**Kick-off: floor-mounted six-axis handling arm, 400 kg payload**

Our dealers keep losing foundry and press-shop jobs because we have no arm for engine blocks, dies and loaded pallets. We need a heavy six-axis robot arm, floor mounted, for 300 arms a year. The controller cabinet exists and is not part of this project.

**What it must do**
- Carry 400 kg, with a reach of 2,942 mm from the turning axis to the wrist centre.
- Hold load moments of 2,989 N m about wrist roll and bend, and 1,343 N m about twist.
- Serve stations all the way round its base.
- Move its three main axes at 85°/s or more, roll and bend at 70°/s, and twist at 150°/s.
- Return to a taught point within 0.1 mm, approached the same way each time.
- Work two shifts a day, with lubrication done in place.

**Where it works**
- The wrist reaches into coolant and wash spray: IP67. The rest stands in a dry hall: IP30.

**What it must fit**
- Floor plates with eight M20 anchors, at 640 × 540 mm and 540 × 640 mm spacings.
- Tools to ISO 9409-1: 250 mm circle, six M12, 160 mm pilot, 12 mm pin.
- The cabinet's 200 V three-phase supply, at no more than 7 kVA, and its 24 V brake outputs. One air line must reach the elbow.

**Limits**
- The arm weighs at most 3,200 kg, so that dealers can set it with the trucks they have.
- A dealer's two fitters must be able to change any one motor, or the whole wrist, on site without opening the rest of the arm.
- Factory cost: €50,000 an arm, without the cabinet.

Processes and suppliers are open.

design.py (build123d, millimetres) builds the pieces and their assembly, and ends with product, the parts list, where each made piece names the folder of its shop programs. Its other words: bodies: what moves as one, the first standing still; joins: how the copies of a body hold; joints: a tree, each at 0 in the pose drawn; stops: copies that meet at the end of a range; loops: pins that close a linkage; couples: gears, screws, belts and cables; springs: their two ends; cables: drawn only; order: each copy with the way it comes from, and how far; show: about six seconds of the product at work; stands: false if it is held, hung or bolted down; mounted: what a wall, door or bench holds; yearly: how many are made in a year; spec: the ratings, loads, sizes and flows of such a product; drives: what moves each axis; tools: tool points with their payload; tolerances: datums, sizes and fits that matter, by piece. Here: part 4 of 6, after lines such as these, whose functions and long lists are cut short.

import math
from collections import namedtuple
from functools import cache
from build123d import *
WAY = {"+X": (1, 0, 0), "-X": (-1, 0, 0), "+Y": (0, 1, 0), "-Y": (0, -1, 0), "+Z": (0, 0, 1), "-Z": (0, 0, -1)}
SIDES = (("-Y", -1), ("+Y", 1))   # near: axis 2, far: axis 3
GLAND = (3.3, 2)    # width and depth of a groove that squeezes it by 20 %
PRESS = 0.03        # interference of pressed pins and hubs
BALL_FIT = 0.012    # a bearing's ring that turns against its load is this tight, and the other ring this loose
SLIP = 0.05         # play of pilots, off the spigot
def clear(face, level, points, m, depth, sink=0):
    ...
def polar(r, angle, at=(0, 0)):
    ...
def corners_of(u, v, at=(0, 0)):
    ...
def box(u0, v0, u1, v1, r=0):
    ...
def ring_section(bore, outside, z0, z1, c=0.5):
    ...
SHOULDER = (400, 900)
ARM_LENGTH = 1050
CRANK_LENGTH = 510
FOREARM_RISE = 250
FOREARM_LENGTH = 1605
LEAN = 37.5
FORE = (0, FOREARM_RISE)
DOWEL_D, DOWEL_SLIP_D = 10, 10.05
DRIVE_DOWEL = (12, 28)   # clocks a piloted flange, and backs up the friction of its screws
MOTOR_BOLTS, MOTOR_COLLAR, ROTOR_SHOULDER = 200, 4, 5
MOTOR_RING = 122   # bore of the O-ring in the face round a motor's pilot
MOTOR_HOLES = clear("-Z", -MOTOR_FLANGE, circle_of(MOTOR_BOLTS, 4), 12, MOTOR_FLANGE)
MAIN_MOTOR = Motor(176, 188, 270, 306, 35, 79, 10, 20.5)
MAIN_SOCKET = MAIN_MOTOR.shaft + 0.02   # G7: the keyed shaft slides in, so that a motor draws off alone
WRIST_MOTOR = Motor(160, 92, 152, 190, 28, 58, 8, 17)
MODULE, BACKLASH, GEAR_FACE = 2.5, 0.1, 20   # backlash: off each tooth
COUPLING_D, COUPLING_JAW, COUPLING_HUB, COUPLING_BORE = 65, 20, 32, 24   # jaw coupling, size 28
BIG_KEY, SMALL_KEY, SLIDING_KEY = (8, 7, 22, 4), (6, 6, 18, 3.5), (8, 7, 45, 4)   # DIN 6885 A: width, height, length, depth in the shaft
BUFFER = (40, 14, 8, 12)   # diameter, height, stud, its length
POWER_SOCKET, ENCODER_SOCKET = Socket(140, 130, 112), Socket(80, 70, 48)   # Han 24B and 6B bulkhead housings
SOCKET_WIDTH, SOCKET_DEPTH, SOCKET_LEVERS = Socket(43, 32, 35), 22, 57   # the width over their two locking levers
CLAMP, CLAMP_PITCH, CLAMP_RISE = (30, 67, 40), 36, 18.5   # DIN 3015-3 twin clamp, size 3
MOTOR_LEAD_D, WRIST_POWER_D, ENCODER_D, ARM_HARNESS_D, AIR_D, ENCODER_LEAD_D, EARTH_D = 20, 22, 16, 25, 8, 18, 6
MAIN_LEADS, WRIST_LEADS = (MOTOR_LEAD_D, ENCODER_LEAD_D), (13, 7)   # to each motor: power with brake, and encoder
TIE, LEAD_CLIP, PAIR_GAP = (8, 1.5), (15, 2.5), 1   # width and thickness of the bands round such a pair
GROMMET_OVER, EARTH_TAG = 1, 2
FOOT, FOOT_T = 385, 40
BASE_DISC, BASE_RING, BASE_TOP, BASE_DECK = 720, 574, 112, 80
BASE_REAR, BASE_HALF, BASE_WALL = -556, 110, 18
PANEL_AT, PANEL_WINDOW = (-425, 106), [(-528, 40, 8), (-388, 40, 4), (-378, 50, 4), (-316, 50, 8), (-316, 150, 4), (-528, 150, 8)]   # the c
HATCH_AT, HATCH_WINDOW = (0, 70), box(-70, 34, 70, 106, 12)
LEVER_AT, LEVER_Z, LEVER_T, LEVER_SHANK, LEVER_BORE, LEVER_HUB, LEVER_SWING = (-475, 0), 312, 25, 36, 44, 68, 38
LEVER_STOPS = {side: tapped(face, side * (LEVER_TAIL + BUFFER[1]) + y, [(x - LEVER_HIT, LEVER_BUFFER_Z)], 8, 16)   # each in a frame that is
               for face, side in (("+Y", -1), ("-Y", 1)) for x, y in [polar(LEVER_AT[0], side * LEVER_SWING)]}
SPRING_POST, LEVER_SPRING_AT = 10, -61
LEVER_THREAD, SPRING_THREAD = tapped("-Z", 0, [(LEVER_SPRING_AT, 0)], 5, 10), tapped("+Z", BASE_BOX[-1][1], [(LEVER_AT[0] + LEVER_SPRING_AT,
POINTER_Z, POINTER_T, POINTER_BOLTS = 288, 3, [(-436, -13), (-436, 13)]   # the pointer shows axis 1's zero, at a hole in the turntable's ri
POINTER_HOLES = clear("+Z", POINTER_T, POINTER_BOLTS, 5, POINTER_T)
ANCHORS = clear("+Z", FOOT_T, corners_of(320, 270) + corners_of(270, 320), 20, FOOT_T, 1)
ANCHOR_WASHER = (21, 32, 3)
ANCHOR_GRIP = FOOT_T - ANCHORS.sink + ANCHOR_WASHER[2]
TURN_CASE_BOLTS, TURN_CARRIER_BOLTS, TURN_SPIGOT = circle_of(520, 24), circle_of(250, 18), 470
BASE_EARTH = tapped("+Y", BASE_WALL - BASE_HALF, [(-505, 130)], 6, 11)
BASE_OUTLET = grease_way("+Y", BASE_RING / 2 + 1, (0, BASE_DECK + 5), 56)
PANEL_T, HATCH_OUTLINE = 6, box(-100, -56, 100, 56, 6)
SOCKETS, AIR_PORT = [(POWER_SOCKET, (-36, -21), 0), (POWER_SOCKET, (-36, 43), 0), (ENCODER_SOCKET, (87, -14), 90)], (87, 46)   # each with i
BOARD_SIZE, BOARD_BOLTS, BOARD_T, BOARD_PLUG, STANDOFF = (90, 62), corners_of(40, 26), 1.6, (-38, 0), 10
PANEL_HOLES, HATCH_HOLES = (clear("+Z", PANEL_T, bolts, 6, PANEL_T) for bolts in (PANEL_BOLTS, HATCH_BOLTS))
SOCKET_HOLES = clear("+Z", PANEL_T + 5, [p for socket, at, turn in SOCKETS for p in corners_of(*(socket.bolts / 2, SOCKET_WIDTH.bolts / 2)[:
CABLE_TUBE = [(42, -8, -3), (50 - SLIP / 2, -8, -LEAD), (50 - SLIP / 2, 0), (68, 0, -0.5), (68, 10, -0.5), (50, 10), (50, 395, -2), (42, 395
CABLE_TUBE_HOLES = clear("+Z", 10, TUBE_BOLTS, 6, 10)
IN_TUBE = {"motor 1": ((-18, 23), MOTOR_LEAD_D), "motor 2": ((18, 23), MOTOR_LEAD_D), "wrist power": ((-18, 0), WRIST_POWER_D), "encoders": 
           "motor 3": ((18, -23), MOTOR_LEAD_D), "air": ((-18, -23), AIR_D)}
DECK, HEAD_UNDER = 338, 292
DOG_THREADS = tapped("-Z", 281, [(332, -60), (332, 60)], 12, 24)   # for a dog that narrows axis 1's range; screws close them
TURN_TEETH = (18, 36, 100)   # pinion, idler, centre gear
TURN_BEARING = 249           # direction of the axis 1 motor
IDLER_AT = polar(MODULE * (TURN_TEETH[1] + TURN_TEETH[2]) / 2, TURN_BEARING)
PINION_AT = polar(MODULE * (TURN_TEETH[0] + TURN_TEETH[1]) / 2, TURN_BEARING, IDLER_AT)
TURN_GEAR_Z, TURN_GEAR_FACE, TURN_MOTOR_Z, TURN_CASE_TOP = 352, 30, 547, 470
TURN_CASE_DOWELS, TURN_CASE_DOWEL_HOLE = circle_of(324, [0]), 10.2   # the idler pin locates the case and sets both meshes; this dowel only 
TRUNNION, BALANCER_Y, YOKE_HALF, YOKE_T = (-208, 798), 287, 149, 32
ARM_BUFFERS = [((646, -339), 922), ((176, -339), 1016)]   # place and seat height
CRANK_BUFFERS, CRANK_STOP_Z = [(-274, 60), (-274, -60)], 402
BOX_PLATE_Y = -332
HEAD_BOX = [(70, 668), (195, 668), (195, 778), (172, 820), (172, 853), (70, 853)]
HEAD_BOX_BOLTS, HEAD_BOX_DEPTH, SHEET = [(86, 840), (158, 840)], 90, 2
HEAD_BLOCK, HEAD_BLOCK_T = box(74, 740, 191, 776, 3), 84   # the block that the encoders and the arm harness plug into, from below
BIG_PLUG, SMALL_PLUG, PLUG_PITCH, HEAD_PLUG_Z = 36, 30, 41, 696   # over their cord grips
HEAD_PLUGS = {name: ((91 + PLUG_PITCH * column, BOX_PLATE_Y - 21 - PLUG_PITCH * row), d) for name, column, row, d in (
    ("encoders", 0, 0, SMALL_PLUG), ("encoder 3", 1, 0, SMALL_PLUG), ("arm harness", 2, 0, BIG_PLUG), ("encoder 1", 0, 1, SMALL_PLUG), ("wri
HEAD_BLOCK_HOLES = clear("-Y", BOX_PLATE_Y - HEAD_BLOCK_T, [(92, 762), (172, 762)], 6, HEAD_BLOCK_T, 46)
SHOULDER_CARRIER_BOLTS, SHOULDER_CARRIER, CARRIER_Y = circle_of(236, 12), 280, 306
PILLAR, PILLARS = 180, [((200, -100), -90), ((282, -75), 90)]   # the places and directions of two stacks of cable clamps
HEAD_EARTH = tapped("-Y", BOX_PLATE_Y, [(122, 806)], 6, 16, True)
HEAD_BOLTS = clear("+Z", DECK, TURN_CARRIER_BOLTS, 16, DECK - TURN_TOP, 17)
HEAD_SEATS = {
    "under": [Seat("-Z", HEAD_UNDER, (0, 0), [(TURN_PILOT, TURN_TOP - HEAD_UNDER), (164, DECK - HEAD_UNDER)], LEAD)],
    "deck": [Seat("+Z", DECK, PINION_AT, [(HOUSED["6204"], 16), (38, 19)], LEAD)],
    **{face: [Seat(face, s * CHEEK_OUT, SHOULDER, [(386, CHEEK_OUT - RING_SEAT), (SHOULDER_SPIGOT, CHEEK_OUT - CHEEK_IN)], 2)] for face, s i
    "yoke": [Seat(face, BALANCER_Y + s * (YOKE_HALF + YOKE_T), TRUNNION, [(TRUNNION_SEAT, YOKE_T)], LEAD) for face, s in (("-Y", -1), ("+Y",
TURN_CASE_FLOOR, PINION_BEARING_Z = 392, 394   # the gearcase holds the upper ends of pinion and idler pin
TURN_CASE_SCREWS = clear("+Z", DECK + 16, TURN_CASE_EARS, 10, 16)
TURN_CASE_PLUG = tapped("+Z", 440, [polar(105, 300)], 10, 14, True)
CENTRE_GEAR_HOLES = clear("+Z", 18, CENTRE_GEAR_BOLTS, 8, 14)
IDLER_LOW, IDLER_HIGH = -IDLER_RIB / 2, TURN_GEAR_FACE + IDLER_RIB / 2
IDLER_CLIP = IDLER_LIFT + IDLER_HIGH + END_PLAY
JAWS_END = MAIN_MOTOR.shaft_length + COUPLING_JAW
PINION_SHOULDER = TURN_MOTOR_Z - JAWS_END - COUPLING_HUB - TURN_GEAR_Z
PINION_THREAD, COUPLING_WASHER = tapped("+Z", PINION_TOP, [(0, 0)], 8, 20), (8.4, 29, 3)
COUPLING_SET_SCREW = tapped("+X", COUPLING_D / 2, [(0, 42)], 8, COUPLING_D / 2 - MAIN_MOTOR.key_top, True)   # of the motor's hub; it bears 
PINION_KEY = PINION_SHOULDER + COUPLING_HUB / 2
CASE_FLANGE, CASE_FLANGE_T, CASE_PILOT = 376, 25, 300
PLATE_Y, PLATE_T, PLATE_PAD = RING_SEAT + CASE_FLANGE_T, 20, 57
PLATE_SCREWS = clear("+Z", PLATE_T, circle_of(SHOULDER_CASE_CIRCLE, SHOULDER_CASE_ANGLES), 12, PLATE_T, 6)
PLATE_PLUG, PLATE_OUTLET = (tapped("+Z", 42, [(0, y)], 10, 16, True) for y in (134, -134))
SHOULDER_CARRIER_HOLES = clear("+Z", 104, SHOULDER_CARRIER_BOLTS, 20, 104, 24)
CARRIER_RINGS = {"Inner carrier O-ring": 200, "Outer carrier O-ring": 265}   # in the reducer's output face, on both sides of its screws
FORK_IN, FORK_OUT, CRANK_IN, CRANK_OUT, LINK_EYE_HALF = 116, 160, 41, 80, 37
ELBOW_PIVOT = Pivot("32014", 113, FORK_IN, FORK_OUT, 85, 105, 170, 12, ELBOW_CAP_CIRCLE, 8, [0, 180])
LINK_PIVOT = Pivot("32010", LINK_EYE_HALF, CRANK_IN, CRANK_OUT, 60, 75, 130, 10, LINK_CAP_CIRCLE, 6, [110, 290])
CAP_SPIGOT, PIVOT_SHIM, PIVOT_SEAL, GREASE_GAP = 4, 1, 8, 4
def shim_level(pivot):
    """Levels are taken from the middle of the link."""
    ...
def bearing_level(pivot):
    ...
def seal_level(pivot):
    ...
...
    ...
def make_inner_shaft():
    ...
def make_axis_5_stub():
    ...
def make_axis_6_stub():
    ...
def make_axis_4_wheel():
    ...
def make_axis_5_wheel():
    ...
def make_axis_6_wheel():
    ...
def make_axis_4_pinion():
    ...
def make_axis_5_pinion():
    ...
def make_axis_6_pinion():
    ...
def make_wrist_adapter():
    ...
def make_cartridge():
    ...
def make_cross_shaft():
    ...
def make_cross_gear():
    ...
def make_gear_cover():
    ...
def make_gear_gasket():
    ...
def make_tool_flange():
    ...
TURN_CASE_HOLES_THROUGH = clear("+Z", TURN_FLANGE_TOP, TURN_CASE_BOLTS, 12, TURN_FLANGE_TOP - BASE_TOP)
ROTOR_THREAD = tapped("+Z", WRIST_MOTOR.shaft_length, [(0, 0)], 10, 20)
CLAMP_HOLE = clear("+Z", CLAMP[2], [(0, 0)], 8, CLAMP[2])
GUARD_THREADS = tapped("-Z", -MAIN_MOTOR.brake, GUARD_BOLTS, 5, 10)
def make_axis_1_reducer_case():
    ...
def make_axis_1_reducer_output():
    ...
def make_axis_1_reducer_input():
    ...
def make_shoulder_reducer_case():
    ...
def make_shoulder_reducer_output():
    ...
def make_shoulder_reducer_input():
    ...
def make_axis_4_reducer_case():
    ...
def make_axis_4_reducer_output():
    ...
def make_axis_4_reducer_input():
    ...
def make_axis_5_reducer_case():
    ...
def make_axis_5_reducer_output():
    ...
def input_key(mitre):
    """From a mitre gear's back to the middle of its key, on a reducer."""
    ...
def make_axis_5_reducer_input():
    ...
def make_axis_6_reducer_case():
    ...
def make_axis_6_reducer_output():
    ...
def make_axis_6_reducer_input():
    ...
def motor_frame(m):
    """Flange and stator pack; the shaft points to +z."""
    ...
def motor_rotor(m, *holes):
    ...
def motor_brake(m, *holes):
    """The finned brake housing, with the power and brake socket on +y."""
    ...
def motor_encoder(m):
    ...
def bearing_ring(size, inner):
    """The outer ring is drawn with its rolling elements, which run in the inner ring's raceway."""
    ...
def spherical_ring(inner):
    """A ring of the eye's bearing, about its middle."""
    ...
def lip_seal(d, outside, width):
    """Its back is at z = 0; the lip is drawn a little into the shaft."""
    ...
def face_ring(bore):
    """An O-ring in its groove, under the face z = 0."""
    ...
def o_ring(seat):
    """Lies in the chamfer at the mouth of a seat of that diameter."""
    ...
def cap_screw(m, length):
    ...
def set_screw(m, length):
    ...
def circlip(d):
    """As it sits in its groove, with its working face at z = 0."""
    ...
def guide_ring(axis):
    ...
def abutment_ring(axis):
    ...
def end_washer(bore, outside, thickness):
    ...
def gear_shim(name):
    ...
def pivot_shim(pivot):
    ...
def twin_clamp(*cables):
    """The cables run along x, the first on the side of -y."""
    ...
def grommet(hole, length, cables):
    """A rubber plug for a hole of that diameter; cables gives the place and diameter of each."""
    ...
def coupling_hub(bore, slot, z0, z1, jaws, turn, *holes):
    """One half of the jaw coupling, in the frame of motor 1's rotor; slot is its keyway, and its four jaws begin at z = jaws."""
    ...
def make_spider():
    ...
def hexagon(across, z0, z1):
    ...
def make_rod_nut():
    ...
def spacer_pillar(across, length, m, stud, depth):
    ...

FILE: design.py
def make_spring_post():
    with BuildPart() as part:
        add([hexagon(8, 0, SPRING_POST), drum("Z", SPRING_THREAD.size, -7, 0)])
        cut(drum("Y", 3, -5, 5, (0, SPRING_POST - 3)))
    return part.part


def make_socket(socket):
    u, v = socket.cut / 2 - 0.5, SOCKET_WIDTH.cut / 2 - 0.5
    with BuildPart() as part:
        add(slab("Z", box(-socket.flange / 2, -SOCKET_WIDTH.flange / 2, socket.flange / 2, SOCKET_WIDTH.flange / 2, 4), 0, 5))
        add(slab("Z", box(-u - 5, -v - 4, u + 5, v + 4, 5), 5, 24))
        add(slab("Z", box(-u, -v, u, v, 3), -SOCKET_DEPTH, 0))
        cut(slab("Z", box(-u, -v, u, v, 3), 10, 24))
        lever = slab("Z", box(u - 14, -SOCKET_LEVERS / 2, socket.flange / 2 + 6, SOCKET_LEVERS / 2, 4), 12, 22) - slab("Z", box(0, -v - 4, socket.flange / 2 + 1, v + 4), 12, 22)
        add([lever, lever.rotate(Axis.Z, 180)])
        drill(clear("+Z", 5, corners_of(socket.bolts / 2, SOCKET_WIDTH.bolts / 2), 4, 5))
    return part.part


def cable_plug(face, d, root, tail, at):
    """A round plug and its cord grip, standing on a face from the level root to the level tail."""
    length = abs(tail - root)
    return spun(face, [(0, 0), (d / 2, 0), (d / 2, length - 12, -1), (d / 2 - 2, length - 12), (d / 2 - 2, length, 2), (0, length)], at, root)


def make_head_block():
    with BuildPart() as part:
        extrude(sketch("Y", BOX_PLATE_Y, HEAD_BLOCK), HEAD_BLOCK_T, WAY["-Y"])
        add([cable_plug("-Z", d, HEAD_BLOCK[0][1], HEAD_PLUG_Z, at) for at, d in HEAD_PLUGS.values()])
        drill(HEAD_BLOCK_HOLES)
    return part.part


def make_elbow_block():
    with BuildPart() as part:
        extrude(sketch("Z", ELBOW_BLOCK_THREAD.level, ELBOW_BLOCK), ELBOW_BLOCK_TOP - ELBOW_BLOCK_THREAD.level, WAY["+Z"])
        add(slab("X", ELBOW_FACE, ELBOW_FACE_X, ELBOW_BLOCK[0][0]))
        add([cable_plug("-X", d, ELBOW_FACE_X, ELBOW_PLUG_X, (y, z)) for y, d in ELBOW_PLUGS for z in ELBOW_PLUG_Z.values()])
        add(cable_plug("+Y", BIG_PLUG, ELBOW_BLOCK[2][1], HARNESS_PLUG_Y, HARNESS_EXIT))
        drill(ELBOW_BLOCK_THREAD)
    return part.part


def pair_offset(leads, k):
    """Where each of two leads lies that are bound side by side."""
    return (k - 0.5) * (leads[k] + PAIR_GAP)


def band(leads, width, thickness):
    """A loop round two leads that run along x."""
    with BuildPart() as part:
        for grow, mode in ((thickness, Mode.ADD), (0, Mode.SUBTRACT)):
            with BuildSketch(Plane.YZ):
                for k, d in enumerate(leads):
                    with Locations((pair_offset(leads, k), 0)):
                        Circle(d / 2 + grow)
                make_hull()
            extrude(amount=width / 2, both=True, mode=mode)
    return part.part


def cable_tie(leads):
    width, thickness = TIE
    with BuildPart() as part:
        add(band(leads, *TIE))
        add(slab("X", box(-leads[0] - PAIR_GAP / 2 - 5, -3, -leads[0] - PAIR_GAP / 2 - thickness / 2, 3, 1), -width / 2 - 1, width / 2 + 1))
    return part.part


def make_lead_clip():
    width, thickness = LEAD_CLIP
    with BuildPart() as part:
        add(band(WRIST_LEADS, *LEAD_CLIP).moved(CLIP_LOOP))
        extrude(sketch("Z", 0, box(-width / 2, -9, width / 2, CLIP_REACH)), thickness, WAY["+Z"])
        drill(CLIP_HOLE)
    return part.part


def make_air_port():
    with BuildPart() as part:
        add([hexagon(22, 0, 14), drum("Z", 16, -12, 0)])
        cut(drum("Z", 9, -12, 14))
    return part.part


def make_buffer():
    d, height, stud, length = BUFFER
    return turned([(0, -length), (stud / 2, -length, -0.6), (stud / 2, 0), (d / 2, 0), (d / 2, height, 3), (0, height)])


def make_flanged_bush():
    d, outside, length = BUSH[0], BUSH[1] + PRESS, BUSH[2]
    return turned([(d / 2, -length), (outside / 2, -length, -0.5), (outside / 2, 0), (BUSH_FLANGE[0] / 2, 0), (BUSH_FLANGE[0] / 2, BUSH_FLANGE[1]), (d / 2, BUSH_FLANGE[1], -0.5)])


def parallel_key(key):
    """Lies along z, its underside at x = 0."""
    return key_shape(key[0], key[2], 0, key[1], 0)


def mitre_gear(g, *holes):
    """A straight 45 degree bevel gear; the apex of its cones is the origin, and a tooth stands on +X."""
    cone, lean = MODULE * g.teeth / 2 * math.sqrt(2), math.sqrt(0.5)

    def flank(along, height, angle=None):
        """(radius, z) at a distance along the pitch cone and a height above it; with an angle, the point in space."""
        h = height * along / cone
        r, z = lean * (along + h), -lean * (along - h)
        return (r, z) if angle is None else (*polar(r, angle), z)

    def half_gap(height):
        r = cone + height   # involute of the back cone's spur gear, drawn as flats that stand a little behind the ground flanks
        pressure = math.acos(min(cone * math.cos(math.radians(20)) / r, 1))
        return math.degrees(((math.pi * MODULE + 0.6) / (4 * cone) + math.tan(pressure) - pressure - math.tan(math.radians(20)) + math.radians(20)) / lean)

    toe, heights = cone - g.face, [MODULE * k for k in (-1.25, -0.6, 0, 0.6, 1.2)]
    foot, heel = (flank(toe, -1.9 * MODULE)[0], -g.front), flank(cone, -2.2 * MODULE)
    with BuildPart() as part:
        revolve(section([(g.bore / 2, foot[1]), foot, flank(toe, MODULE), flank(cone, MODULE), heel, (g.hub / 2, heel[1]), (g.hub / 2, -g.back), (g.bore / 2, -g.back)]), Axis.Z)
        gap = Solid.make_loft([Wire.make_polygon([flank(along, h, 180 / g.teeth + s * half_gap(h)) for s in (-1, 1) for h in heights[::s]]) for along in (toe - 1, cone + 1)], ruled=True)
        cut(*(gap.rotate(Axis.Z, 360 * k / g.teeth) for k in range(g.teeth)))
        cut(keyway(g.key[0], key_top(g.bore, g.key), -g.back, 0))
        drill(*holes)
    return part.part


# ================================================================ places
FLOOR = Location()
ARM = Pos(SHOULDER[0], 0, SHOULDER[1]) * Rot(0, LEAN, 0)   # the crank lies in the same frame
UPPER = ARM * Pos(0, 0, ARM_LENGTH)
LINK = ARM * Pos(-CRANK_LENGTH, 0, 0)
LINK_TOP = LINK * Pos(0, 0, ARM_LENGTH)
WEIGHT = ARM * WEIGHT_TURN
WRIST = UPPER * Pos(FOREARM_LENGTH, 0, FOREARM_RISE)
CAN_AT = Pos(TRUNNION[0], BALANCER_Y, TRUNNION[1]) * Rot(0, math.degrees(math.atan2(*EYE_RUN)), 0)
EYE = CAN_AT * Pos(0, 0, EYE_Z)
PANEL = on("+Y", BASE_HALF, PANEL_AT)
HATCH = on("-X", BASE_REAR, HATCH_AT)
BOARD = HATCH * on("-Z", -STANDOFF)


def along_forearm(x=0, turn=0):
    return UPPER * on("+X", x, FORE, turn)


def meshed(turn, teeth, other, direction):
    """How the other gear must be turned, if it lies in that direction from a gear turned so."""
    return direction + 180 - 180 / other + (direction - turn) * teeth / other


IDLER_TURN = meshed(0, TURN_TEETH[2], TURN_TEETH[1], TURN_BEARING)
PINION_TURN = meshed(IDLER_TURN, TURN_TEETH[1], TURN_TEETH[0], TURN_BEARING)
PINION = on("+Z", TURN_GEAR_Z, PINION_AT, PINION_TURN)
PINION_END = PINION * Pos(0, 0, PINION_SHOULDER + COUPLING_HUB)
REDUCERS = [on(face, s * CARRIER_Y, SHOULDER) for face, s in SIDES]
PLATES = [on(face, s * PLATE_Y, SHOULDER) for face, s in SIDES]
MOTORS = {1: on("-Z", TURN_MOTOR_Z, PINION_AT), 2: on("+Y", -PLATE_Y - PLATE_PAD, SHOULDER), 3: on("-Y", PLATE_Y + PLATE_PAD, SHOULDER, 180),
          **{axis: UPPER * on("+X", WRIST_MOTOR_X, at, -90 if axis == 6 else 90) for axis, at in WRIST_MOTORS.items()}}
ROTORS = {1: on("-Z", TURN_MOTOR_Z, PINION_AT, -PINION_TURN), 2: on("+Y", -PLATE_Y - PLATE_PAD, SHOULDER), 3: on("-Y", PLATE_Y + PLATE_PAD, SHOULDER),
          **{axis: UPPER * on("+X", WRIST_MOTOR_X, WRIST_MOTORS[axis], meshed(0, wheel, pinion, way)) for axis, (way, pinion, wheel, _) in WRIST_TRAINS.items()}}
GUARDS = [MOTORS[axis] * Pos(0, 0, -MAIN_MOTOR.brake - SHEET) for axis in (2, 3)]
HEAD_BOX_AT = on("+Y", BOX_PLATE_Y - HEAD_BOX_DEPTH, HEAD_BOX[0])
ELBOW_BOX_AT = UPPER * on("+Y", ELBOW_BOX_Y)
ELBOW_SIDES = [UPPER * on(face) for face, _ in SIDES]
LINK_SIDES = [pivot * on(face) for pivot in (LINK, LINK_TOP) for face, _ in SIDES]
TRUNNIONS = [on(seat.face, seat.level, TRUNNION) for seat in HEAD_SEATS["yoke"]]
BEND = WRIST * on("-Y", -WRIST_HUB_HALF)
TWIST = WRIST * on("+X", TILT_FACE)
COVER = WRIST * on("-Y", -TILT_NEAR)
GEAR_COVER = WRIST * on("+Y", TILT_FAR + GASKET_SQUEEZED)
FLANGE = WRIST * on("+X", TILT_FACE + TWIST_OUT)
CARTRIDGES = [WRIST * on("+Y", 0, at) for at in ((0, 0), CROSS_SHAFT_2)]
BIG_HALF, SMALL_HALF = 180 / BIG_MITRE.teeth, 180 / SMALL_MITRE.teeth
CROSS_TURNS = (SMALL_HALF, meshed(SMALL_HALF, CROSS_TEETH, CROSS_TEETH, 0))
CROSSES = [place * Rot(0, 0, turn) for place, turn in zip(CARTRIDGES, CROSS_TURNS)]
TWIST_INPUT = WRIST * on("+X", TILT_FACE, turn=-CROSS_TURNS[1] - SMALL_HALF)
BEND_INPUT = BEND * Rot(0, 0, BIG_HALF)
OVER = Rot(180, 0, 0)
NECK_AXIS, WHEEL_END = WRIST * on("+X"), along_forearm(WHEEL_SEAT) * OVER
SMALL_MITRES = [NECK_AXIS, *(cross * OVER for cross in CROSSES), TWIST_INPUT * Pos(0, 0, CROSS_SHAFT_2[0] - TILT_FACE) * OVER]
BIG_MITRES = [NECK_AXIS, BEND_INPUT * Pos(0, 0, -WRIST_HUB_HALF) * OVER]
STACKS = [[on("+Z", DECK - 5 + PILLAR + k * CLAMP[2], at, turn) for k in range(count)] for (at, turn), count in zip(PILLARS, (3, 2))]
CLAMPS = [ARM * on("+Y", holes.level, holes.points[0], 90) for holes in ARM_CLAMPS]
POINTER_AT, ARM_COVER_AT, ELBOW_COVER_AT = Pos(0, 0, POINTER_Z), ARM * on("+Y", ARM_HAND_Y, ARM_HAND), UPPER * on("+Y", HOUSING_HALF, AIR_OUTLET)
AXLE, HUB = ARM * on("-Y"), ARM * on("+Y", CRANK_HUB_HALF)
CARRIERS = [ARM * on(face, s * CARRIER_Y) for face, s in SIDES]
LINK_CAPS = [side * Pos(0, 0, CRANK_OUT) for side in LINK_SIDES]
LINK_FORKS = ("crank", "crank", "upper arm", "upper arm")
EXIT_GROMMET = UPPER * on("-Y", 20 - CRANK_OUT, HARNESS_EXIT)


def mouth(frame, holes, sunk=0):
    """The place of a pattern's first hole."""
    return frame * on(holes.face, holes.level, holes.points[0]) * Pos(0, 0, -sunk)


EARTHS = [mouth(FLOOR, BASE_EARTH), mouth(FLOOR, HEAD_EARTH), mouth(UPPER, ELBOW_EARTH)]
HUB_SET_SCREWS = [*(mouth(along_forearm(), holes, holes.depth - 8.5) for holes in SET_SCREWS.values()), *(mouth(gear, MITRE_SET_SCREW) for gear in BIG_MITRES),
                  mouth(ROTORS[1], COUPLING_SET_SCREW, COUPLING_SET_SCREW.depth - 8)]
ROD_PIN_SCREW = ARM * on("-X", ROD_PIN_AT[0] - ROD_PIN_GROOVE / 2 - 30, ROD_PIN_LOCK.points[0])
# each is pressed into the first piece, and stands half out of it
DRIVE_DOWELS = [("Crank-1", "crank", mouth(ARM, CRANK_HOLES["+Y"][-1])), ("Elbow housing-1", "upper arm", mouth(UPPER, HOUSING_HOLES["+X"][-1])),
                ("Forearm tube-1", "upper arm", mouth(along_forearm(HOUSING_FRONT), TUBE_DOWELS[1])), *(("Wrist adapter-1", "wrist", mouth(along_forearm(ADAPTER_X), holes)) for holes in ADAPTER_DOWELS)]
BUFFERS = [*(("head", on("+Z", z, at)) for at, z in ARM_BUFFERS), *(("head", on("+Z", CRANK_STOP_Z, at)) for at in CRANK_BUFFERS),
           *(("lower arm", ARM * on("+Z", FOLD_SEAT, at)) for at in FOLD_BUFFERS), *(("upper arm", UPPER * on("-Z", TAIL_BUFFER_Z, at)) for at in TAIL_BUFFERS),
           *(("base", mouth(Rot(0, 0, -side * LEVER_SWING), holes)) for side, holes in LEVER_STOPS.items())]
LEVER = on("+Z", LEVER_Z, LEVER_AT)
SPRING_POSTS = [mouth(FLOOR, SPRING_THREAD), mouth(LEVER, LEVER_THREAD)]
CLIP = mouth(UPPER, CLIP_THREAD) * Pos(0, 0, CLIP_PILLAR)
# each tie: its place, then the slope, heading and roll of the leads in it
MAIN_TIE, *WRIST_TIES = (frame * Pos(at) * Rot(0, slope, 0) * Rot(0, 0, heading) * Rot(roll, 0, 0) for frame, at, slope, heading, roll in (
    (FLOOR, (29, -437, 647), -155, 18, 193), (UPPER, (-549, -223, 164), -102, -8, 74), (UPPER, (-568, -207, 249), -110, 35, 96), (UPPER, (-537, -187, 91), -145, -19, 80)))


def behind(gear, mitre):
    """The place of the shim at a mitre gear's back."""
    return gear * Pos(0, 0, -mitre.back - GEAR_SHIM)


def in_pivots(pivot, sides, level):
    return [side * Pos(0, 0, level(pivot)) for side in sides]


# size: the places of its copies, each with the body of its outer and of its inner ring
BEARING_PLACES = {
    "6204": [(on("+Z", DECK - 16, PINION_AT), "head", "rotor 1")],
    "6205": [(on("+Z", TURN_GEAR_Z + z, IDLER_AT), "idler", "head") for z in (IDLER_LOW, IDLER_HIGH - 15)],
    "6006": [(on("+Z", PINION_BEARING_Z, PINION_AT), "head", "rotor 1")],
    "2216": [(AXLE * Pos(0, 0, -AXLE_BEARING_Y), "lower arm", "crank")],
    "1840": [(ARM * on("+Y", HUB_BEARING_Y), "lower arm", "crank")],
    "32014": [(place, "lower arm", "upper arm") for place in in_pivots(ELBOW_PIVOT, ELBOW_SIDES, bearing_level)],
    "32010": [(place, body, "link") for place, body in zip(in_pivots(LINK_PIVOT, LINK_SIDES, bearing_level), LINK_FORKS)],
    "6012": [(along_forearm(TUBE_BEARING_X), "upper arm", "outer tube")],
    "6008": [(along_forearm(SHAFT_BEARINGS[5][1]), "outer tube", "middle tube")],
    "6304": [(along_forearm(SHAFT_BEARINGS[6][1]), "middle tube", "inner shaft")],
    "6308": [(WRIST * on("+X", NECK_BEARING_X - 23), "wrist", "middle tube")],
    "6011": [(WRIST * on("+X", STUB_REAR), "wrist", "middle tube")],
    "6904": [(WRIST * on("+X", STUB_BEARING_X), "middle tube", "inner shaft")],
    "6918": [(WRIST * on("+Y", TILT_BEARING_Y), "tilt", "wrist")],
    "6004": [(place * Pos(0, 0, z), body, f"cross shaft {k}") for k, place, body in zip((1, 2), CARTRIDGES, ("wrist", "tilt")) for z in (46, CARTRIDGE_TOP - 12)]}

# name: thread, length, the holes that its heads bear on, and the body and frame of each set
# All are class 12.9, tightened by torque to 70 % of proof load. Thread lock is on those that turn, on short ones that ride on the arm, and on those whose holes open into grease, where it seals.
SCREWS = {
    "Panel screw": (6, 16, PANEL_HOLES, [("base", PANEL)]),
    "Hatch screw": (6, 16, HATCH_HOLES, [("base", HATCH)]),
    "Socket screw": (4, 10, SOCKET_HOLES, [("base", PANEL)]),
    "Earth screw": (6, 10, clear("+Z", EARTH_TAG, [(0, 0)], 6, EARTH_TAG), list(zip(("base", "head", "upper arm"), EARTHS))),
    "Clamp screw": (8, 50, CLAMP_HOLE, [("lower arm", place) for place in CLAMPS]),
    "Triple clamp screw": (8, 130, CLAMP_HOLE, [("head", STACKS[0][-1])]),
    "Double clamp screw": (8, 90, CLAMP_HOLE, [("head", STACKS[1][-1])]),
    "Clip screw, thread lock": (8, 12, CLIP_HOLE, [("upper arm", CLIP)]),
    "Pointer screw": (5, 12, POINTER_HOLES, [("base", POINTER_AT)]),
    "Dog hole screw": (12, 20, DOG_THREADS, [("head", FLOOR)]),
    "Arm cover screw, thread lock": (6, 12, ARM_COVER_HOLES, [("lower arm", ARM_COVER_AT)]),
    "Elbow cover screw, thread lock": (6, 16, ELBOW_COVER_HOLES, [("upper arm", ELBOW_COVER_AT)]),
    "Tie screw, thread lock": (16, 80, clear("+Z", TIE_SEAT, [(0, 0)], 16, TIE_SEAT), [("upper arm", ELBOW_SIDES[0]), *(("link", side) for side in LINK_SIDES[::2])]),
    "Board screw": (3, 6, clear("+Z", BOARD_T, BOARD_BOLTS, 3, BOARD_T), [("base", BOARD)]),
    "Cable tube screw, thread lock": (6, 20, CABLE_TUBE_HOLES, [("base", Pos(0, 0, BASE_DECK))]),
    "Axis 1 case screw": (12, 50, TURN_CASE_HOLES_THROUGH, [("base", FLOOR)]),
    "Head screw, thread lock": (16, 50, HEAD_BOLTS, [("head", FLOOR)]),
    "Centre gear screw, thread lock": (8, 30, CENTRE_GEAR_HOLES, [("centre gear", Pos(0, 0, TURN_GEAR_Z))]),
    "Axis 1 gearcase screw": (10, 30, TURN_CASE_SCREWS, [("head", FLOOR)]),
    "Coupling screw, thread lock": (8, 20, clear("+Z", COUPLING_WASHER[2], [(0, 0)], 8, COUPLING_WASHER[2]), [("rotor 1", PINION_END)]),

    "Main motor screw, thread lock": (12, 40, MOTOR_HOLES, [("head", MOTORS[axis]) for axis in (1, 2, 3)]),
    "Shoulder output screw, thread lock": (20, 110, SHOULDER_CARRIER_HOLES, list(zip(("lower arm", "crank"), CARRIERS))),
    "Motor plate screw": (12, 60, PLATE_SCREWS, [("head", place) for place in PLATES]),
    "Drive hub screw": (20, 70, HUB_SCREWS, [("crank", HUB)]),
    "Guard screw, thread lock": (5, 10, GUARD_HOLES, [("head", place) for place in GUARDS]),
    "Head block screw": (6, 50, HEAD_BLOCK_HOLES, [("head", FLOOR)]),
    "Head box screw": (6, 100, HEAD_BOX_HOLES, [("head", HEAD_BOX_AT)]),
    "Trunnion screw, thread lock": (8, 20, TRUNNION_PIN_HOLES, [("head", place) for place in TRUNNIONS]),
    "Balancer cap screw": (10, 30, CAN_CAP_HOLES, [("balancer", CAN_AT * Pos(0, 0, CAN_FRONT))]),
    "Balancer lid screw, thread lock": (6, 16, CAN_LID_HOLES, [("balancer", CAN_AT * on("-Z", CAN_REAR))]),
    "Counterweight screw": (20, 60, WEIGHT_SCREWS, [("crank", WEIGHT)]),
    "Elbow cap screw, thread lock": (8, 20, cap_holes(ELBOW_PIVOT)[0], [("lower arm", side * Pos(0, 0, FORK_OUT)) for side in ELBOW_SIDES]),
    "Link cap screw, thread lock": (6, 16, cap_holes(LINK_PIVOT)[0], list(zip(LINK_FORKS, LINK_CAPS))),
    "Forearm tube screw, thread lock": (12, 40, TUBE_SCREWS, [("upper arm", along_forearm(HOUSING_FRONT))]),
    "Forearm nose screw, thread lock": (10, 45, NOSE_SCREWS, [("upper arm", along_forearm(NOSE_X))]),
    "Axis 4 case screw": (12, 65, ROLL_CASE_HOLES, [("upper arm", along_forearm(BELL_X))]),
    "Wrist gearcase screw": (10, 35, GEARCASE_SCREWS, [("upper arm", UPPER)]),
    "Wrist motor screw, thread lock": (12, 35, MOTOR_HOLES, [("upper arm", MOTORS[axis]) for axis in (4, 5, 6)]),
    "Pinion screw, thread lock": (10, 25, clear("+Z", PINION_SEAT + 5, [(0, 0)], 10, 5), [(f"rotor {axis}", ROTORS[axis]) for axis in (4, 5, 6)]),
    "Wheel screw, thread lock": (6, 20, clear("+Z", WHEEL_WASHER[2], [(0, 0)], 6, WHEEL_WASHER[2]), [("inner shaft", WHEEL_END)]),
    "Elbow box top screw, thread lock": (5, 10, ELBOW_BOX_HOLES[0], [("upper arm", ELBOW_BOX_AT)]),
    "Elbow box lower screw": (5, 30, ELBOW_BOX_HOLES[1], [("upper arm", ELBOW_BOX_AT)]),
    "Adapter screw": (12, 55, ADAPTER_SCREWS, [("wrist", along_forearm(ADAPTER_X))]),
    "Wrist body screw": (12, 35, NECK_SCREWS, [("wrist", WRIST)]),
    "Axis 5 output screw": (16, 100, BEND_CARRIER_HOLES, [("wrist", BEND)]),
    "Axis 5 case screw": (10, 40, BEND_CASE_HOLES, [("tilt", BEND)]),
    "Wrist cover screw": (6, 35, WRIST_COVER_SCREWS, [("tilt", COVER)]),
    "Cartridge screw": (6, 60, CARTRIDGE_SCREWS, list(zip(("wrist", "tilt"), CARTRIDGES))),
    "Gear cover screw": (6, 20, GEAR_COVER_SCREWS, [("tilt", GEAR_COVER)]),
    "Axis 6 case screw": (10, 30, TWIST_CASE_HOLES, [("tilt", TWIST)]),
    "Flange screw": (12, 35, FLANGE_SCREWS, [("flange", FLANGE)])}
# every grease room has an inlet and an outlet, each shut by a flush plug with thread sealant
PLUGS = [(body, mouth(frame, holes, 1)) for body, frame, threads in (
    ("base", FLOOR, BASE_OUTLET[:1]), ("head", FLOOR, [TURN_CASE_PLUG]), *(("head", place, [PLATE_PLUG, PLATE_OUTLET]) for place in PLATES), ("lower arm", ARM, [way[0] for way in ELBOW_GREASE + HUB_GREASE]),
    ("balancer", CAN_AT * Pos(0, 0, CAN_FRONT), CAP_GREASE[:1]), ("crank", ARM, [way[0] for way in CRANK_GREASE]), *((body, cap, [LINK_CAP_PLUG]) for body, cap in zip(LINK_FORKS, LINK_CAPS)),
    ("upper arm", UPPER, [GEARCASE_PLUG, GEARCASE_OUTLET, *(way[0] for way in HOUSING_GREASE)]), ("upper arm", along_forearm(NOSE_X), [way[0] for way in NOSE_GREASE]),
    ("wrist", WRIST, BODY_OUTLET[:1]), ("tilt", WRIST, [way[0] for way in TILT_PLUGS]), ("tilt", COVER, [WRIST_COVER_PLUG])) for holes in threads]
# The wrist is sealed by O-rings and a gasket all round. The joint faces of the two gearcases, the head and the cable tube, and the axis 6 wheel's washer, are laid in liquid gasket
FACE_RINGS = {"Adapter O-ring": ADAPTER_RING, "Hub O-ring": HUB_RINGS["-Y"], "Cartridge O-ring": HUB_RINGS["+Y"], "Motor O-ring": MOTOR_RING, **CARRIER_RINGS}
O_RINGS = {"Axis 1 O-ring": TURN_SPIGOT, "Plate O-ring": CASE_PILOT, "Axis 4 O-ring": ROLL_SPIGOT, "Axis 5 O-ring": BEND_SPIGOT,
           "Cover O-ring": BEND_FLANGE + 2 * SLIP, "Axis 6 O-ring": TWIST_SPIGOT}
SEALS = {"Cable tube seal": (100, 120, 12), "Elbow seal": (ELBOW_PIVOT.collar, ELBOW_PIVOT.seal, PIVOT_SEAL), "Link seal": (LINK_PIVOT.collar, LINK_PIVOT.seal, PIVOT_SEAL), "Axis 5 seal": (90, 110, 12), "Nose seal": (SHAFTS[4].seat, 85, 10),
         "Inner hub seal": (200, 230, HUB_SEAL), "Outer hub seal": (220, 250, HUB_SEAL), "Rod wiper": ROD_WIPER, **{f"Axis {axis} wheel seal": size for axis, size in WHEEL_SEALS.items()}}


def copies(piece, places):
    return [piece.moved(place) for place in places]


def screws(name):
    m, length, holes, sets = SCREWS[name]
    return copies(cap_screw(m, length), [frame * on(holes.face, holes.level, at) * Pos(0, 0, -holes.sink) for _, frame in sets for at in holes.points])


def rings(size, inner):
    return copies(bearing_ring(size, inner), [place for place, *_ in BEARING_PLACES[size]])


def wheel_seal(axis, x):
    """Flush with the face at x, its open side toward the gears."""
    return along_forearm(x + WHEEL_SEALS[axis][2]) * OVER * lip_seal(*WHEEL_SEALS[axis])


def keys_on(key, *shafts):
    return [frame * Pos(seat / 2 - key[3], 0, z) for frame, seat, levels in shafts for z in levels]


if __name__ == "__main__":
    assembly = Compound(children=[
        make_base(),  # Base-1
        *copies(end_washer(*ANCHOR_WASHER), [on("+Z", FOOT_T - ANCHORS.sink, at) for at in ANCHORS.points]),  # Anchor washer
        *copies(cap_screw(20, ANCHOR_GRIP), [on("+Z", ANCHOR_GRIP, at) for at in ANCHORS.points]),  # Anchor bolt
        PANEL * make_connector_panel(),  # Connector panel-1
        PANEL * on("+Z", PANEL_T, *SOCKETS[0][1:]) * make_socket(POWER_SOCKET),  # Power socket-1
        PANEL * on("+Z", PANEL_T, *SOCKETS[1][1:]) * make_socket(POWER_SOCKET),  # Shoulder socket-1
        PANEL * on("+Z", PANEL_T, *SOCKETS[2][1:]) * make_socket(ENCODER_SOCKET),  # Encoder socket-1
        *copies(turned(box(3.2, 0, 6, EARTH_TAG)), EARTHS),  # Earth tag
        HATCH * make_battery_hatch(),  # Battery hatch-1
        *copies(make_air_port(), [PANEL * on("+Z", PANEL_T, AIR_PORT), ELBOW_COVER_AT * Pos(0, 0, PANEL_T)]),  # Air port
        *copies(spacer_pillar(5.5, STANDOFF, 3, 5, 6), [BOARD * on("+Z", -STANDOFF, at) for at in BOARD_BOLTS]),  # Standoff
        BOARD * make_battery_board(),  # Battery board-1
        LEVER * make_stop_lever(),  # Stop lever-1
        LEVER * make_lever_pin(),  # Lever pin-1
        *copies(make_spring_post(), SPRING_POSTS),  # Spring post
        SPRING_POSTS[0] * Pos(0, 0, SPRING_POST) * make_lever_spring(),  # Lever spring-1
        POINTER_AT * make_zero_pointer(),  # Zero pointer-1
        Pos(0, 0, BASE_DECK) * make_cable_tube(),  # Cable tube-1
        Pos(0, 0, BASE_DECK + 24) * grommet(2 * CABLE_TUBE[0][0], 25, IN_TUBE.values()),  # Tube grommet-1
        make_axis_1_reducer_case(),  # Axis 1 reducer case-1
        make_axis_1_reducer_output(),  # Axis 1 reducer output-1
        make_axis_1_reducer_input(),  # Axis 1 reducer input-1
        Pos(0, 0, BASE_TOP) * o_ring(TURN_SPIGOT),  # Axis 1 O-ring-1
        make_turning_head(),  # Turning head-1
        Pos(0, 0, TURN_GEAR_Z) * make_centre_gear(),  # Centre gear-1
        on("+Z", DECK, IDLER_AT) * make_idler_pin(),  # Idler pin-1
        on("+Z", TURN_GEAR_Z, IDLER_AT, IDLER_TURN) * make_idler(),  # Idler gear-1
        on("+Z", DECK + IDLER_CLIP, IDLER_AT) * circlip(25),  # Idler circlip-1
        PINION * make_axis_1_pinion(),  # Axis 1 pinion-1
        ROTORS[1] * coupling_hub(MAIN_SOCKET, (MAIN_MOTOR.key, MAIN_MOTOR.key_top + 0.3), ROTOR_SHOULDER, MAIN_MOTOR.shaft_length, MAIN_MOTOR.shaft_length, 0, COUPLING_SET_SCREW),  # Motor coupling hub-1
        ROTORS[1] * make_spider(),  # Coupling spider-1
        ROTORS[1] * coupling_hub(COUPLING_BORE, (BIG_KEY[0], key_top(COUPLING_BORE, BIG_KEY)), JAWS_END, JAWS_END + COUPLING_HUB, JAWS_END - COUPLING_JAW + 1, 45),  # Pinion coupling hub-1
        PINION_END * end_washer(*COUPLING_WASHER),  # Coupling washer-1
        make_axis_1_gearcase(),  # Axis 1 gearcase-1
        *copies(drum("Z", DOWEL_D, 0, 24, edge=-1), [*(on("+Z", DECK - 14, at) for at in TURN_CASE_DOWELS), *(UPPER * on("+X", HOUSING_REAR - 10, at) for at in GEARCASE_DOWELS)]),  # Dowel
        *copies(drum("Z", DRIVE_DOWEL[0], 0, DRIVE_DOWEL[1], edge=-1.2), [place * Pos(0, 0, -DRIVE_DOWEL[1] / 2) for *_, place in DRIVE_DOWELS]),  # Drive dowel
        Pos(0, 0, TURN_CASE_TOP - 1) * OVER * lip_seal(*SEALS["Cable tube seal"]),  # Cable tube seal-1
        *copies(motor_frame(MAIN_MOTOR), [MOTORS[axis] for axis in (1, 2, 3)]),  # Main motor stator
        *copies(motor_rotor(MAIN_MOTOR), [ROTORS[axis] for axis in (1, 2, 3)]),  # Main motor rotor
        *copies(motor_brake(MAIN_MOTOR, GUARD_THREADS), [MOTORS[axis] for axis in (1, 2, 3)]),  # Main motor brake
        *copies(motor_encoder(MAIN_MOTOR), [MOTORS[axis] for axis in (1, 2, 3)]),  # Main motor encoder
        *copies(face_ring(MOTOR_RING), [place * OVER for place in MOTORS.values()]),  # Motor O-ring
        *copies(make_shoulder_reducer_case(), REDUCERS),  # Shoulder reducer case
        *copies(make_shoulder_reducer_output(), CARRIERS),  # Shoulder reducer output
        *copies(face_ring(CARRIER_RINGS["Inner carrier O-ring"]), [place * OVER for place in CARRIERS]),  # Inner carrier O-ring
        *copies(face_ring(CARRIER_RINGS["Outer carrier O-ring"]), [place * OVER for place in CARRIERS]),  # Outer carrier O-ring
        *copies(make_shoulder_reducer_input(), REDUCERS),  # Shoulder reducer input
        *copies(make_motor_plate(), PLATES),  # Motor plate
        *copies(o_ring(CASE_PILOT), [place * OVER for place in PLATES]),  # Plate O-ring
        *copies(make_plug_guard(), GUARDS),  # Plug guard
        make_head_block(),  # Head connector block-1
        *copies(turned(box(3.3, 0, 6, HEAD_BOX_DEPTH - SHEET)), [on("-Y", BOX_PLATE_Y, at) for at in HEAD_BOX_BOLTS]),  # Box spacer
        HEAD_BOX_AT * make_head_box(),  # Head junction box-1
        *copies(make_buffer(), [place for _, place in BUFFERS]),  # Buffer
        *copies(spacer_pillar(17, PILLAR, 8, 14, 14), [stack[0] * Pos(0, 0, -PILLAR) for stack in STACKS]),  # Clamp pillar
        *copies(twin_clamp(*MAIN_LEADS), [STACKS[0][0], STACKS[1][1]]),  # Lead clamp
        STACKS[0][1] * twin_clamp(ENCODER_D, WRIST_POWER_D),  # Harness clamp-1
        STACKS[0][2] * twin_clamp(MOTOR_LEAD_D, AIR_D),  # Top clamp-1
        *copies(twin_clamp(ARM_HARNESS_D, AIR_D), [STACKS[1][0], *CLAMPS]),  # Arm clamp
        ARM * make_lower_arm(),  # Lower arm-1
        ARM_COVER_AT * make_arm_cover(),  # Arm cover-1
        ARM * on("+Y", HUB_SEAL_Y) * lip_seal(*SEALS["Inner hub seal"]),  # Inner hub seal-1
        ARM * on("-Y", FAR_HUB_Y) * lip_seal(*SEALS["Outer hub seal"]),  # Outer hub seal-1
        ARM * make_crank(),  # Crank-1
        AXLE * make_crank_axle(),  # Crank axle-1
        AXLE * Pos(0, 0, AXLE_CLIP) * circlip(80),  # Axle circlip-1
        HUB * make_drive_hub(),  # Drive hub-1
        WEIGHT * make_counterweight(),  # Counterweight-1
        LINK * make_link(),  # Link-1
        *copies(make_near_link_pin(), LINK_SIDES[::2]),  # Near link pin
        *copies(make_far_link_pin(), LINK_SIDES[1::2]),  # Far link pin
        *copies(lip_seal(*SEALS["Link seal"]), in_pivots(LINK_PIVOT, LINK_SIDES, seal_level)),  # Link seal
        *copies(pivot_shim(LINK_PIVOT), in_pivots(LINK_PIVOT, LINK_SIDES, shim_level)),  # Link shim
        *copies(make_link_cap(), LINK_CAPS),  # Link cap
        ELBOW_SIDES[0] * make_near_elbow_pin(),  # Near elbow pin-1
        ELBOW_SIDES[1] * make_far_elbow_pin(),  # Far elbow pin-1
        *copies(lip_seal(*SEALS["Elbow seal"]), in_pivots(ELBOW_PIVOT, ELBOW_SIDES, seal_level)),  # Elbow seal
        *copies(pivot_shim(ELBOW_PIVOT), in_pivots(ELBOW_PIVOT, ELBOW_SIDES, shim_level)),  # Elbow shim
        *copies(make_elbow_cap(), [side * Pos(0, 0, FORK_OUT) for side in ELBOW_SIDES]),  # Elbow cap
        CAN_AT * make_balancer_housing(),  # Balancer housing-1
        CAN_AT * Pos(0, 0, CAN_FRONT) * make_balancer_cap(),  # Balancer cap-1
        CAN_AT * on("-Z", CAN_REAR) * make_balancer_lid(),  # Balancer lid-1
        CAN_AT * Pos(0, 0, CAN_FRONT) * make_rod_guide(),  # Rod guide-1
        EYE * Pos(0, 0, -EYE_NECK) * make_balancer_rod(),  # Balancer rod-1
        EYE * make_rod_eye(),  # Rod eye-1
        CAN_AT * Pos(0, 0, PLATE_Z) * make_spring_plate(),  # Spring plate-1
        CAN_AT * Pos(0, 0, PLATE_Z - 40) * make_rod_nut(),  # Rod nut-1
        CAN_AT * Pos(0, 0, PLATE_Z + SPRINGS["outer"].on_plate) * make_outer_spring(),  # Outer spring-1
        CAN_AT * Pos(0, 0, PLATE_Z + SPRINGS["inner"].on_plate) * make_inner_spring(),  # Inner spring-1
        *copies(make_flanged_bush(), [CAN_AT * on(face, side * CAN_FLAT) for face, side in SIDES]),  # Balancer bush
        CAN_AT * Pos(0, 0, CAN_FRONT + WIPER_Z) * lip_seal(*ROD_WIPER),  # Rod wiper-1
        EYE * on("+Y") * spherical_ring(False),  # Eye bearing outer-1
        EYE * on("+Y") * spherical_ring(True),  # Eye bearing inner-1
        EYE * on("+Y", EYE_BEARING.outer_width / 2) * circlip(62),  # Eye circlip-1
        *copies(make_trunnion_pin(), TRUNNIONS),  # Trunnion pin
        ARM * on("+Y", LEVER_IN, ROD_PIN_AT) * make_rod_pin(),  # Rod pin-1
        ROD_PIN_SCREW * set_screw(12, 30),  # Rod pin screw, thread lock-1
        UPPER * make_elbow_housing(),  # Elbow housing-1
        EXIT_GROMMET * grommet(HARNESS_HOLE, 18, [((0, 0), ARM_HARNESS_D)]),  # Elbow grommet-1
        ELBOW_COVER_AT * make_elbow_cover(),  # Elbow cover-1
        *copies(make_post(), [UPPER * on("+Z", POST_SEAT, at) for at in POSTS]),  # Mounting post
        UPPER * make_elbow_block(),  # Elbow connector block-1
        ELBOW_BOX_AT * make_elbow_box(),  # Elbow junction box-1
        UPPER * make_wrist_gearcase(),  # Wrist gearcase-1
        CLIP * Pos(0, 0, -CLIP_PILLAR) * spacer_pillar(13, CLIP_PILLAR, 8, 14, 14),  # Clip pillar-1
        CLIP * make_lead_clip(),  # Lead clip-1
        MAIN_TIE * cable_tie(MAIN_LEADS),  # Main lead tie-1
        *copies(cable_tie(WRIST_LEADS), WRIST_TIES),  # Wrist lead tie
        *copies(motor_frame(WRIST_MOTOR), [MOTORS[axis] for axis in (4, 5, 6)]),  # Wrist motor stator
        *copies(motor_rotor(WRIST_MOTOR, ROTOR_THREAD), [ROTORS[axis] for axis in (4, 5, 6)]),  # Wrist motor rotor
        *copies(motor_brake(WRIST_MOTOR), [MOTORS[axis] for axis in (4, 5, 6)]),  # Wrist motor brake
        *copies(motor_encoder(WRIST_MOTOR), [MOTORS[axis] for axis in (4, 5, 6)]),  # Wrist motor encoder
        ROTORS[4] * make_axis_4_pinion(),  # Axis 4 pinion-1
        ROTORS[5] * make_axis_5_pinion(),  # Axis 5 pinion-1
        ROTORS[6] * make_axis_6_pinion(),  # Axis 6 pinion-1
        *copies(turned(box(5.25, 0, 20, 5)), [ROTORS[axis] * Pos(0, 0, PINION_SEAT) for axis in (4, 5, 6)]),  # End washer
        along_forearm() * make_axis_4_wheel(),  # Axis 4 wheel-1
        along_forearm() * make_axis_5_wheel(),  # Axis 5 wheel-1
        along_forearm() * make_axis_6_wheel(),  # Axis 6 wheel-1
        along_forearm() * make_outer_tube(),  # Outer drive tube-1
        along_forearm() * make_middle_tube(),  # Middle drive tube-1
        along_forearm() * make_inner_shaft(),  # Inner drive shaft-1
        NECK_AXIS * make_axis_5_stub(),  # Axis 5 stub-1
        NECK_AXIS * make_axis_6_stub(),  # Axis 6 stub-1
        *copies(parallel_key(BIG_KEY), keys_on(BIG_KEY, (along_forearm(), 60, [SHAFTS[4].key_at]), (along_forearm(), 40, [SHAFTS[5].key_at]), (NECK_AXIS, 40, [STUB_KEYS[5]]), (PINION, COUPLING_BORE, [PINION_KEY]), (BIG_MITRES[1], 40, [input_key(BIG_MITRE) - BIG_MITRE.back]))),  # Tube key

        *copies(parallel_key(SLIDING_KEY), keys_on(SLIDING_KEY, (along_forearm(), 60, [SLIDING_KEY_AT]))),  # Sliding key
        *copies(parallel_key(SMALL_KEY), keys_on(SMALL_KEY, (along_forearm(), 20, [SHAFTS[6].key_at]), *((cross, 20, CROSS_KEYS) for cross in CROSSES), (NECK_AXIS, 20, [STUB_KEYS[6]]), (SMALL_MITRES[3], 20, [input_key(SMALL_MITRE) - SMALL_MITRE.back]))),  # Shaft key
        *copies(set_screw(8, 8), HUB_SET_SCREWS),  # Hub set screw, thread lock
        along_forearm(TUBE_BEARING_X) * OVER * circlip(95),  # Housing circlip-1
        along_forearm(SHAFT_BEARINGS[5][1]) * OVER * circlip(68),  # Axis 4 wheel circlip-1
        along_forearm(SHAFT_BEARINGS[6][1]) * OVER * circlip(52),  # Axis 5 wheel circlip-1
        wheel_seal(4, HOUSING_REAR),  # Axis 4 wheel seal-1
        wheel_seal(5, WHEEL_HUBS[4].rear),  # Axis 5 wheel seal-1
        wheel_seal(6, WHEEL_HUBS[5].rear),  # Axis 6 wheel seal-1
        *copies(circlip(20), [*(gear * Pos(0, 0, -MITRE_CLIP) for gear in SMALL_MITRES), *(cross * Pos(0, 0, CROSS_TOP) for cross in CROSSES)]),  # Shaft circlip
        along_forearm() * abutment_ring(4),  # Axis 4 abutment ring-1
        along_forearm() * abutment_ring(5),  # Axis 5 abutment ring-1
        along_forearm() * abutment_ring(6),  # Axis 6 abutment ring-1
        WHEEL_END * end_washer(*WHEEL_WASHER),  # Wheel washer-1
        *copies(guide_ring(5), [along_forearm(x) for x in SHAFTS[5].rings]),  # Tube guide ring
        *copies(guide_ring(6), [along_forearm(x) for x in SHAFTS[6].rings]),  # Shaft guide ring
        NECK_AXIS * Pos(0, 0, STUB_FRONT - NEEDLE[2]) * turned(ring_section(NEEDLE[0] + SLIP, NEEDLE[1] + BALL_FIT, 0, NEEDLE[2])),  # Needle bearing-1
        NECK_AXIS * Pos(0, 0, STUB_FRONT) * turned(ring_section(THRUST[0] + 2 * SLIP, THRUST[1], 0, THRUST[2] - SLIP)),  # Thrust bearing-1
        along_forearm(HOUSING_FRONT) * make_forearm_tube(),  # Forearm tube-1
        along_forearm(NOSE_X) * make_forearm_nose(),  # Forearm nose-1
        along_forearm(NOSE_X + NOSE_WALL - 11) * lip_seal(*SEALS["Nose seal"]),  # Nose seal-1
        along_forearm(BELL_X) * make_axis_4_reducer_case(),  # Axis 4 reducer case-1
        along_forearm(BELL_X) * make_axis_4_reducer_output(),  # Axis 4 reducer output-1
        along_forearm(BELL_X) * make_axis_4_reducer_input(),  # Axis 4 reducer input-1
        along_forearm(BELL_X) * o_ring(ROLL_SPIGOT),  # Axis 4 O-ring-1
        along_forearm(ADAPTER_X) * make_wrist_adapter(),  # Wrist adapter-1
        *copies(face_ring(ADAPTER_RING), [along_forearm(ADAPTER_X) * OVER, along_forearm(ADAPTER_X + ADAPTER_T - ADAPTER_FLOOR + GLAND[1])]),  # Adapter O-ring
        WRIST * make_wrist_body(),  # Wrist body-1
        BEND * face_ring(HUB_RINGS["-Y"]),  # Hub O-ring-1
        WRIST * on("+Y", WRIST_HUB_HALF) * face_ring(HUB_RINGS["+Y"]),  # Cartridge O-ring-1
        along_forearm(ADAPTER_X + SHIM_SEAT) * end_washer(*NECK_SHIM),  # Neck shim-1
        *copies(mitre_gear(BIG_MITRE, MITRE_SET_SCREW), BIG_MITRES),  # Axis 5 mitre gear
        *copies(mitre_gear(SMALL_MITRE), SMALL_MITRES),  # Axis 6 mitre gear
        WRIST * make_tilt_housing(),  # Tilting housing-1
        BEND * make_axis_5_reducer_case(),  # Axis 5 reducer case-1
        BEND * make_axis_5_reducer_output(),  # Axis 5 reducer output-1
        BEND_INPUT * make_axis_5_reducer_input(),  # Axis 5 reducer input-1
        COVER * o_ring(BEND_SPIGOT),  # Axis 5 O-ring-1
        COVER * make_wrist_cover(),  # Wrist cover-1
        COVER * OVER * o_ring(O_RINGS["Cover O-ring"]),  # Cover O-ring-1
        *copies(make_cartridge(), CARTRIDGES),  # Cartridge
        *copies(make_cross_shaft(), CROSSES),  # Cross shaft
        *copies(make_cross_gear(), [cross * Pos(0, 0, CARTRIDGE_TOP) for cross in CROSSES]),  # Cross gear
        *copies(gear_shim("Gear shim"), [*(cross * Pos(0, 0, z) for cross in CROSSES for z in (SMALL_MITRE.back, CARTRIDGE_TOP)), *(gear * Pos(0, 0, -SMALL_MITRE.front) for gear in SMALL_MITRES), behind(SMALL_MITRES[3], SMALL_MITRE)]),  # Gear shim
        behind(NECK_AXIS, SMALL_MITRE) * gear_shim("Thrust shim"),  # Thrust shim-1
        *copies(gear_shim("Big gear shim"), [behind(gear, BIG_MITRE) for gear in BIG_MITRES]),  # Big gear shim
        WRIST * on("+Y", TILT_CLIP_Y) * circlip(125),  # Tilt circlip-1
        CARTRIDGES[0] * Pos(0, 0, TILT_IN + 4) * lip_seal(*SEALS["Axis 5 seal"]),  # Axis 5 seal-1
        GEAR_COVER * Pos(0, 0, -(GASKET_T + GASKET_SQUEEZED) / 2) * make_gear_gasket(),  # Gear cover gasket-1
        GEAR_COVER * make_gear_cover(),  # Gear cover-1
        TWIST * make_axis_6_reducer_case(),  # Axis 6 reducer case-1
        TWIST * make_axis_6_reducer_output(),  # Axis 6 reducer output-1
        TWIST_INPUT * make_axis_6_reducer_input(),  # Axis 6 reducer input-1
        TWIST * o_ring(TWIST_SPIGOT),  # Axis 6 O-ring-1
        FLANGE * make_tool_flange(),  # Tool flange-1
        *copies(set_screw(10, 10), [place for _, place in PLUGS]),  # Grease plug
        *rings("6204", False),  # Bearing 6204 outer
        *rings("6204", True),  # Bearing 6204 inner
        *rings("6205", False),  # Bearing 6205 outer
        *rings("6205", True),  # Bearing 6205 inner
        *rings("6006", False),  # Bearing 6006 outer
        *rings("6006", True),  # Bearing 6006 inner
        *rings("2216", False),  # Bearing 2216 outer
        *rings("2216", True),  # Bearing 2216 inner
        *rings("1840", False),  # Bearing 1840 outer
        *rings("1840", True),  # Bearing 1840 inner
        *rings("32014", False),  # Bearing 32014 outer
        *rings("32014", True),  # Bearing 32014 inner
        *rings("32010", False),  # Bearing 32010 outer
        *rings("32010", True),  # Bearing 32010 inner
        *rings("6012", False),  # Bearing 6012 outer
        *rings("6012", True),  # Bearing 6012 inner
        *rings("6008", False),  # Bearing 6008 outer
        *rings("6008", True),  # Bearing 6008 inner
        *rings("6304", False),  # Bearing 6304 outer
        *rings("6304", True),  # Bearing 6304 inner
        *rings("6308", False),  # Bearing 6308 outer
        *rings("6308", True),  # Bearing 6308 inner
        *rings("6011", False),  # Bearing 6011 outer
        *rings("6011", True),  # Bearing 6011 inner
        *rings("6904", False),  # Bearing 6904 outer
        *rings("6904", True),  # Bearing 6904 inner
        *rings("6918", False),  # Bearing 6918 outer
        *rings("6918", True),  # Bearing 6918 inner
        *rings("6004", False),  # Bearing 6004 outer
        *rings("6004", True),  # Bearing 6004 inner
        *screws("Panel screw"),  # Panel screw
        *screws("Hatch screw"),  # Hatch screw
        *screws("Socket screw"),  # Socket screw
        *screws("Earth screw"),  # Earth screw
        *screws("Clamp screw"),  # Clamp screw
        *screws("Triple clamp screw"),  # Triple clamp screw
        *screws("Double clamp screw"),  # Double clamp screw
        *screws("Clip screw, thread lock"),  # Clip screw, thread lock
        *screws("Pointer screw"),  # Pointer screw
        *screws("Dog hole screw"),  # Dog hole screw
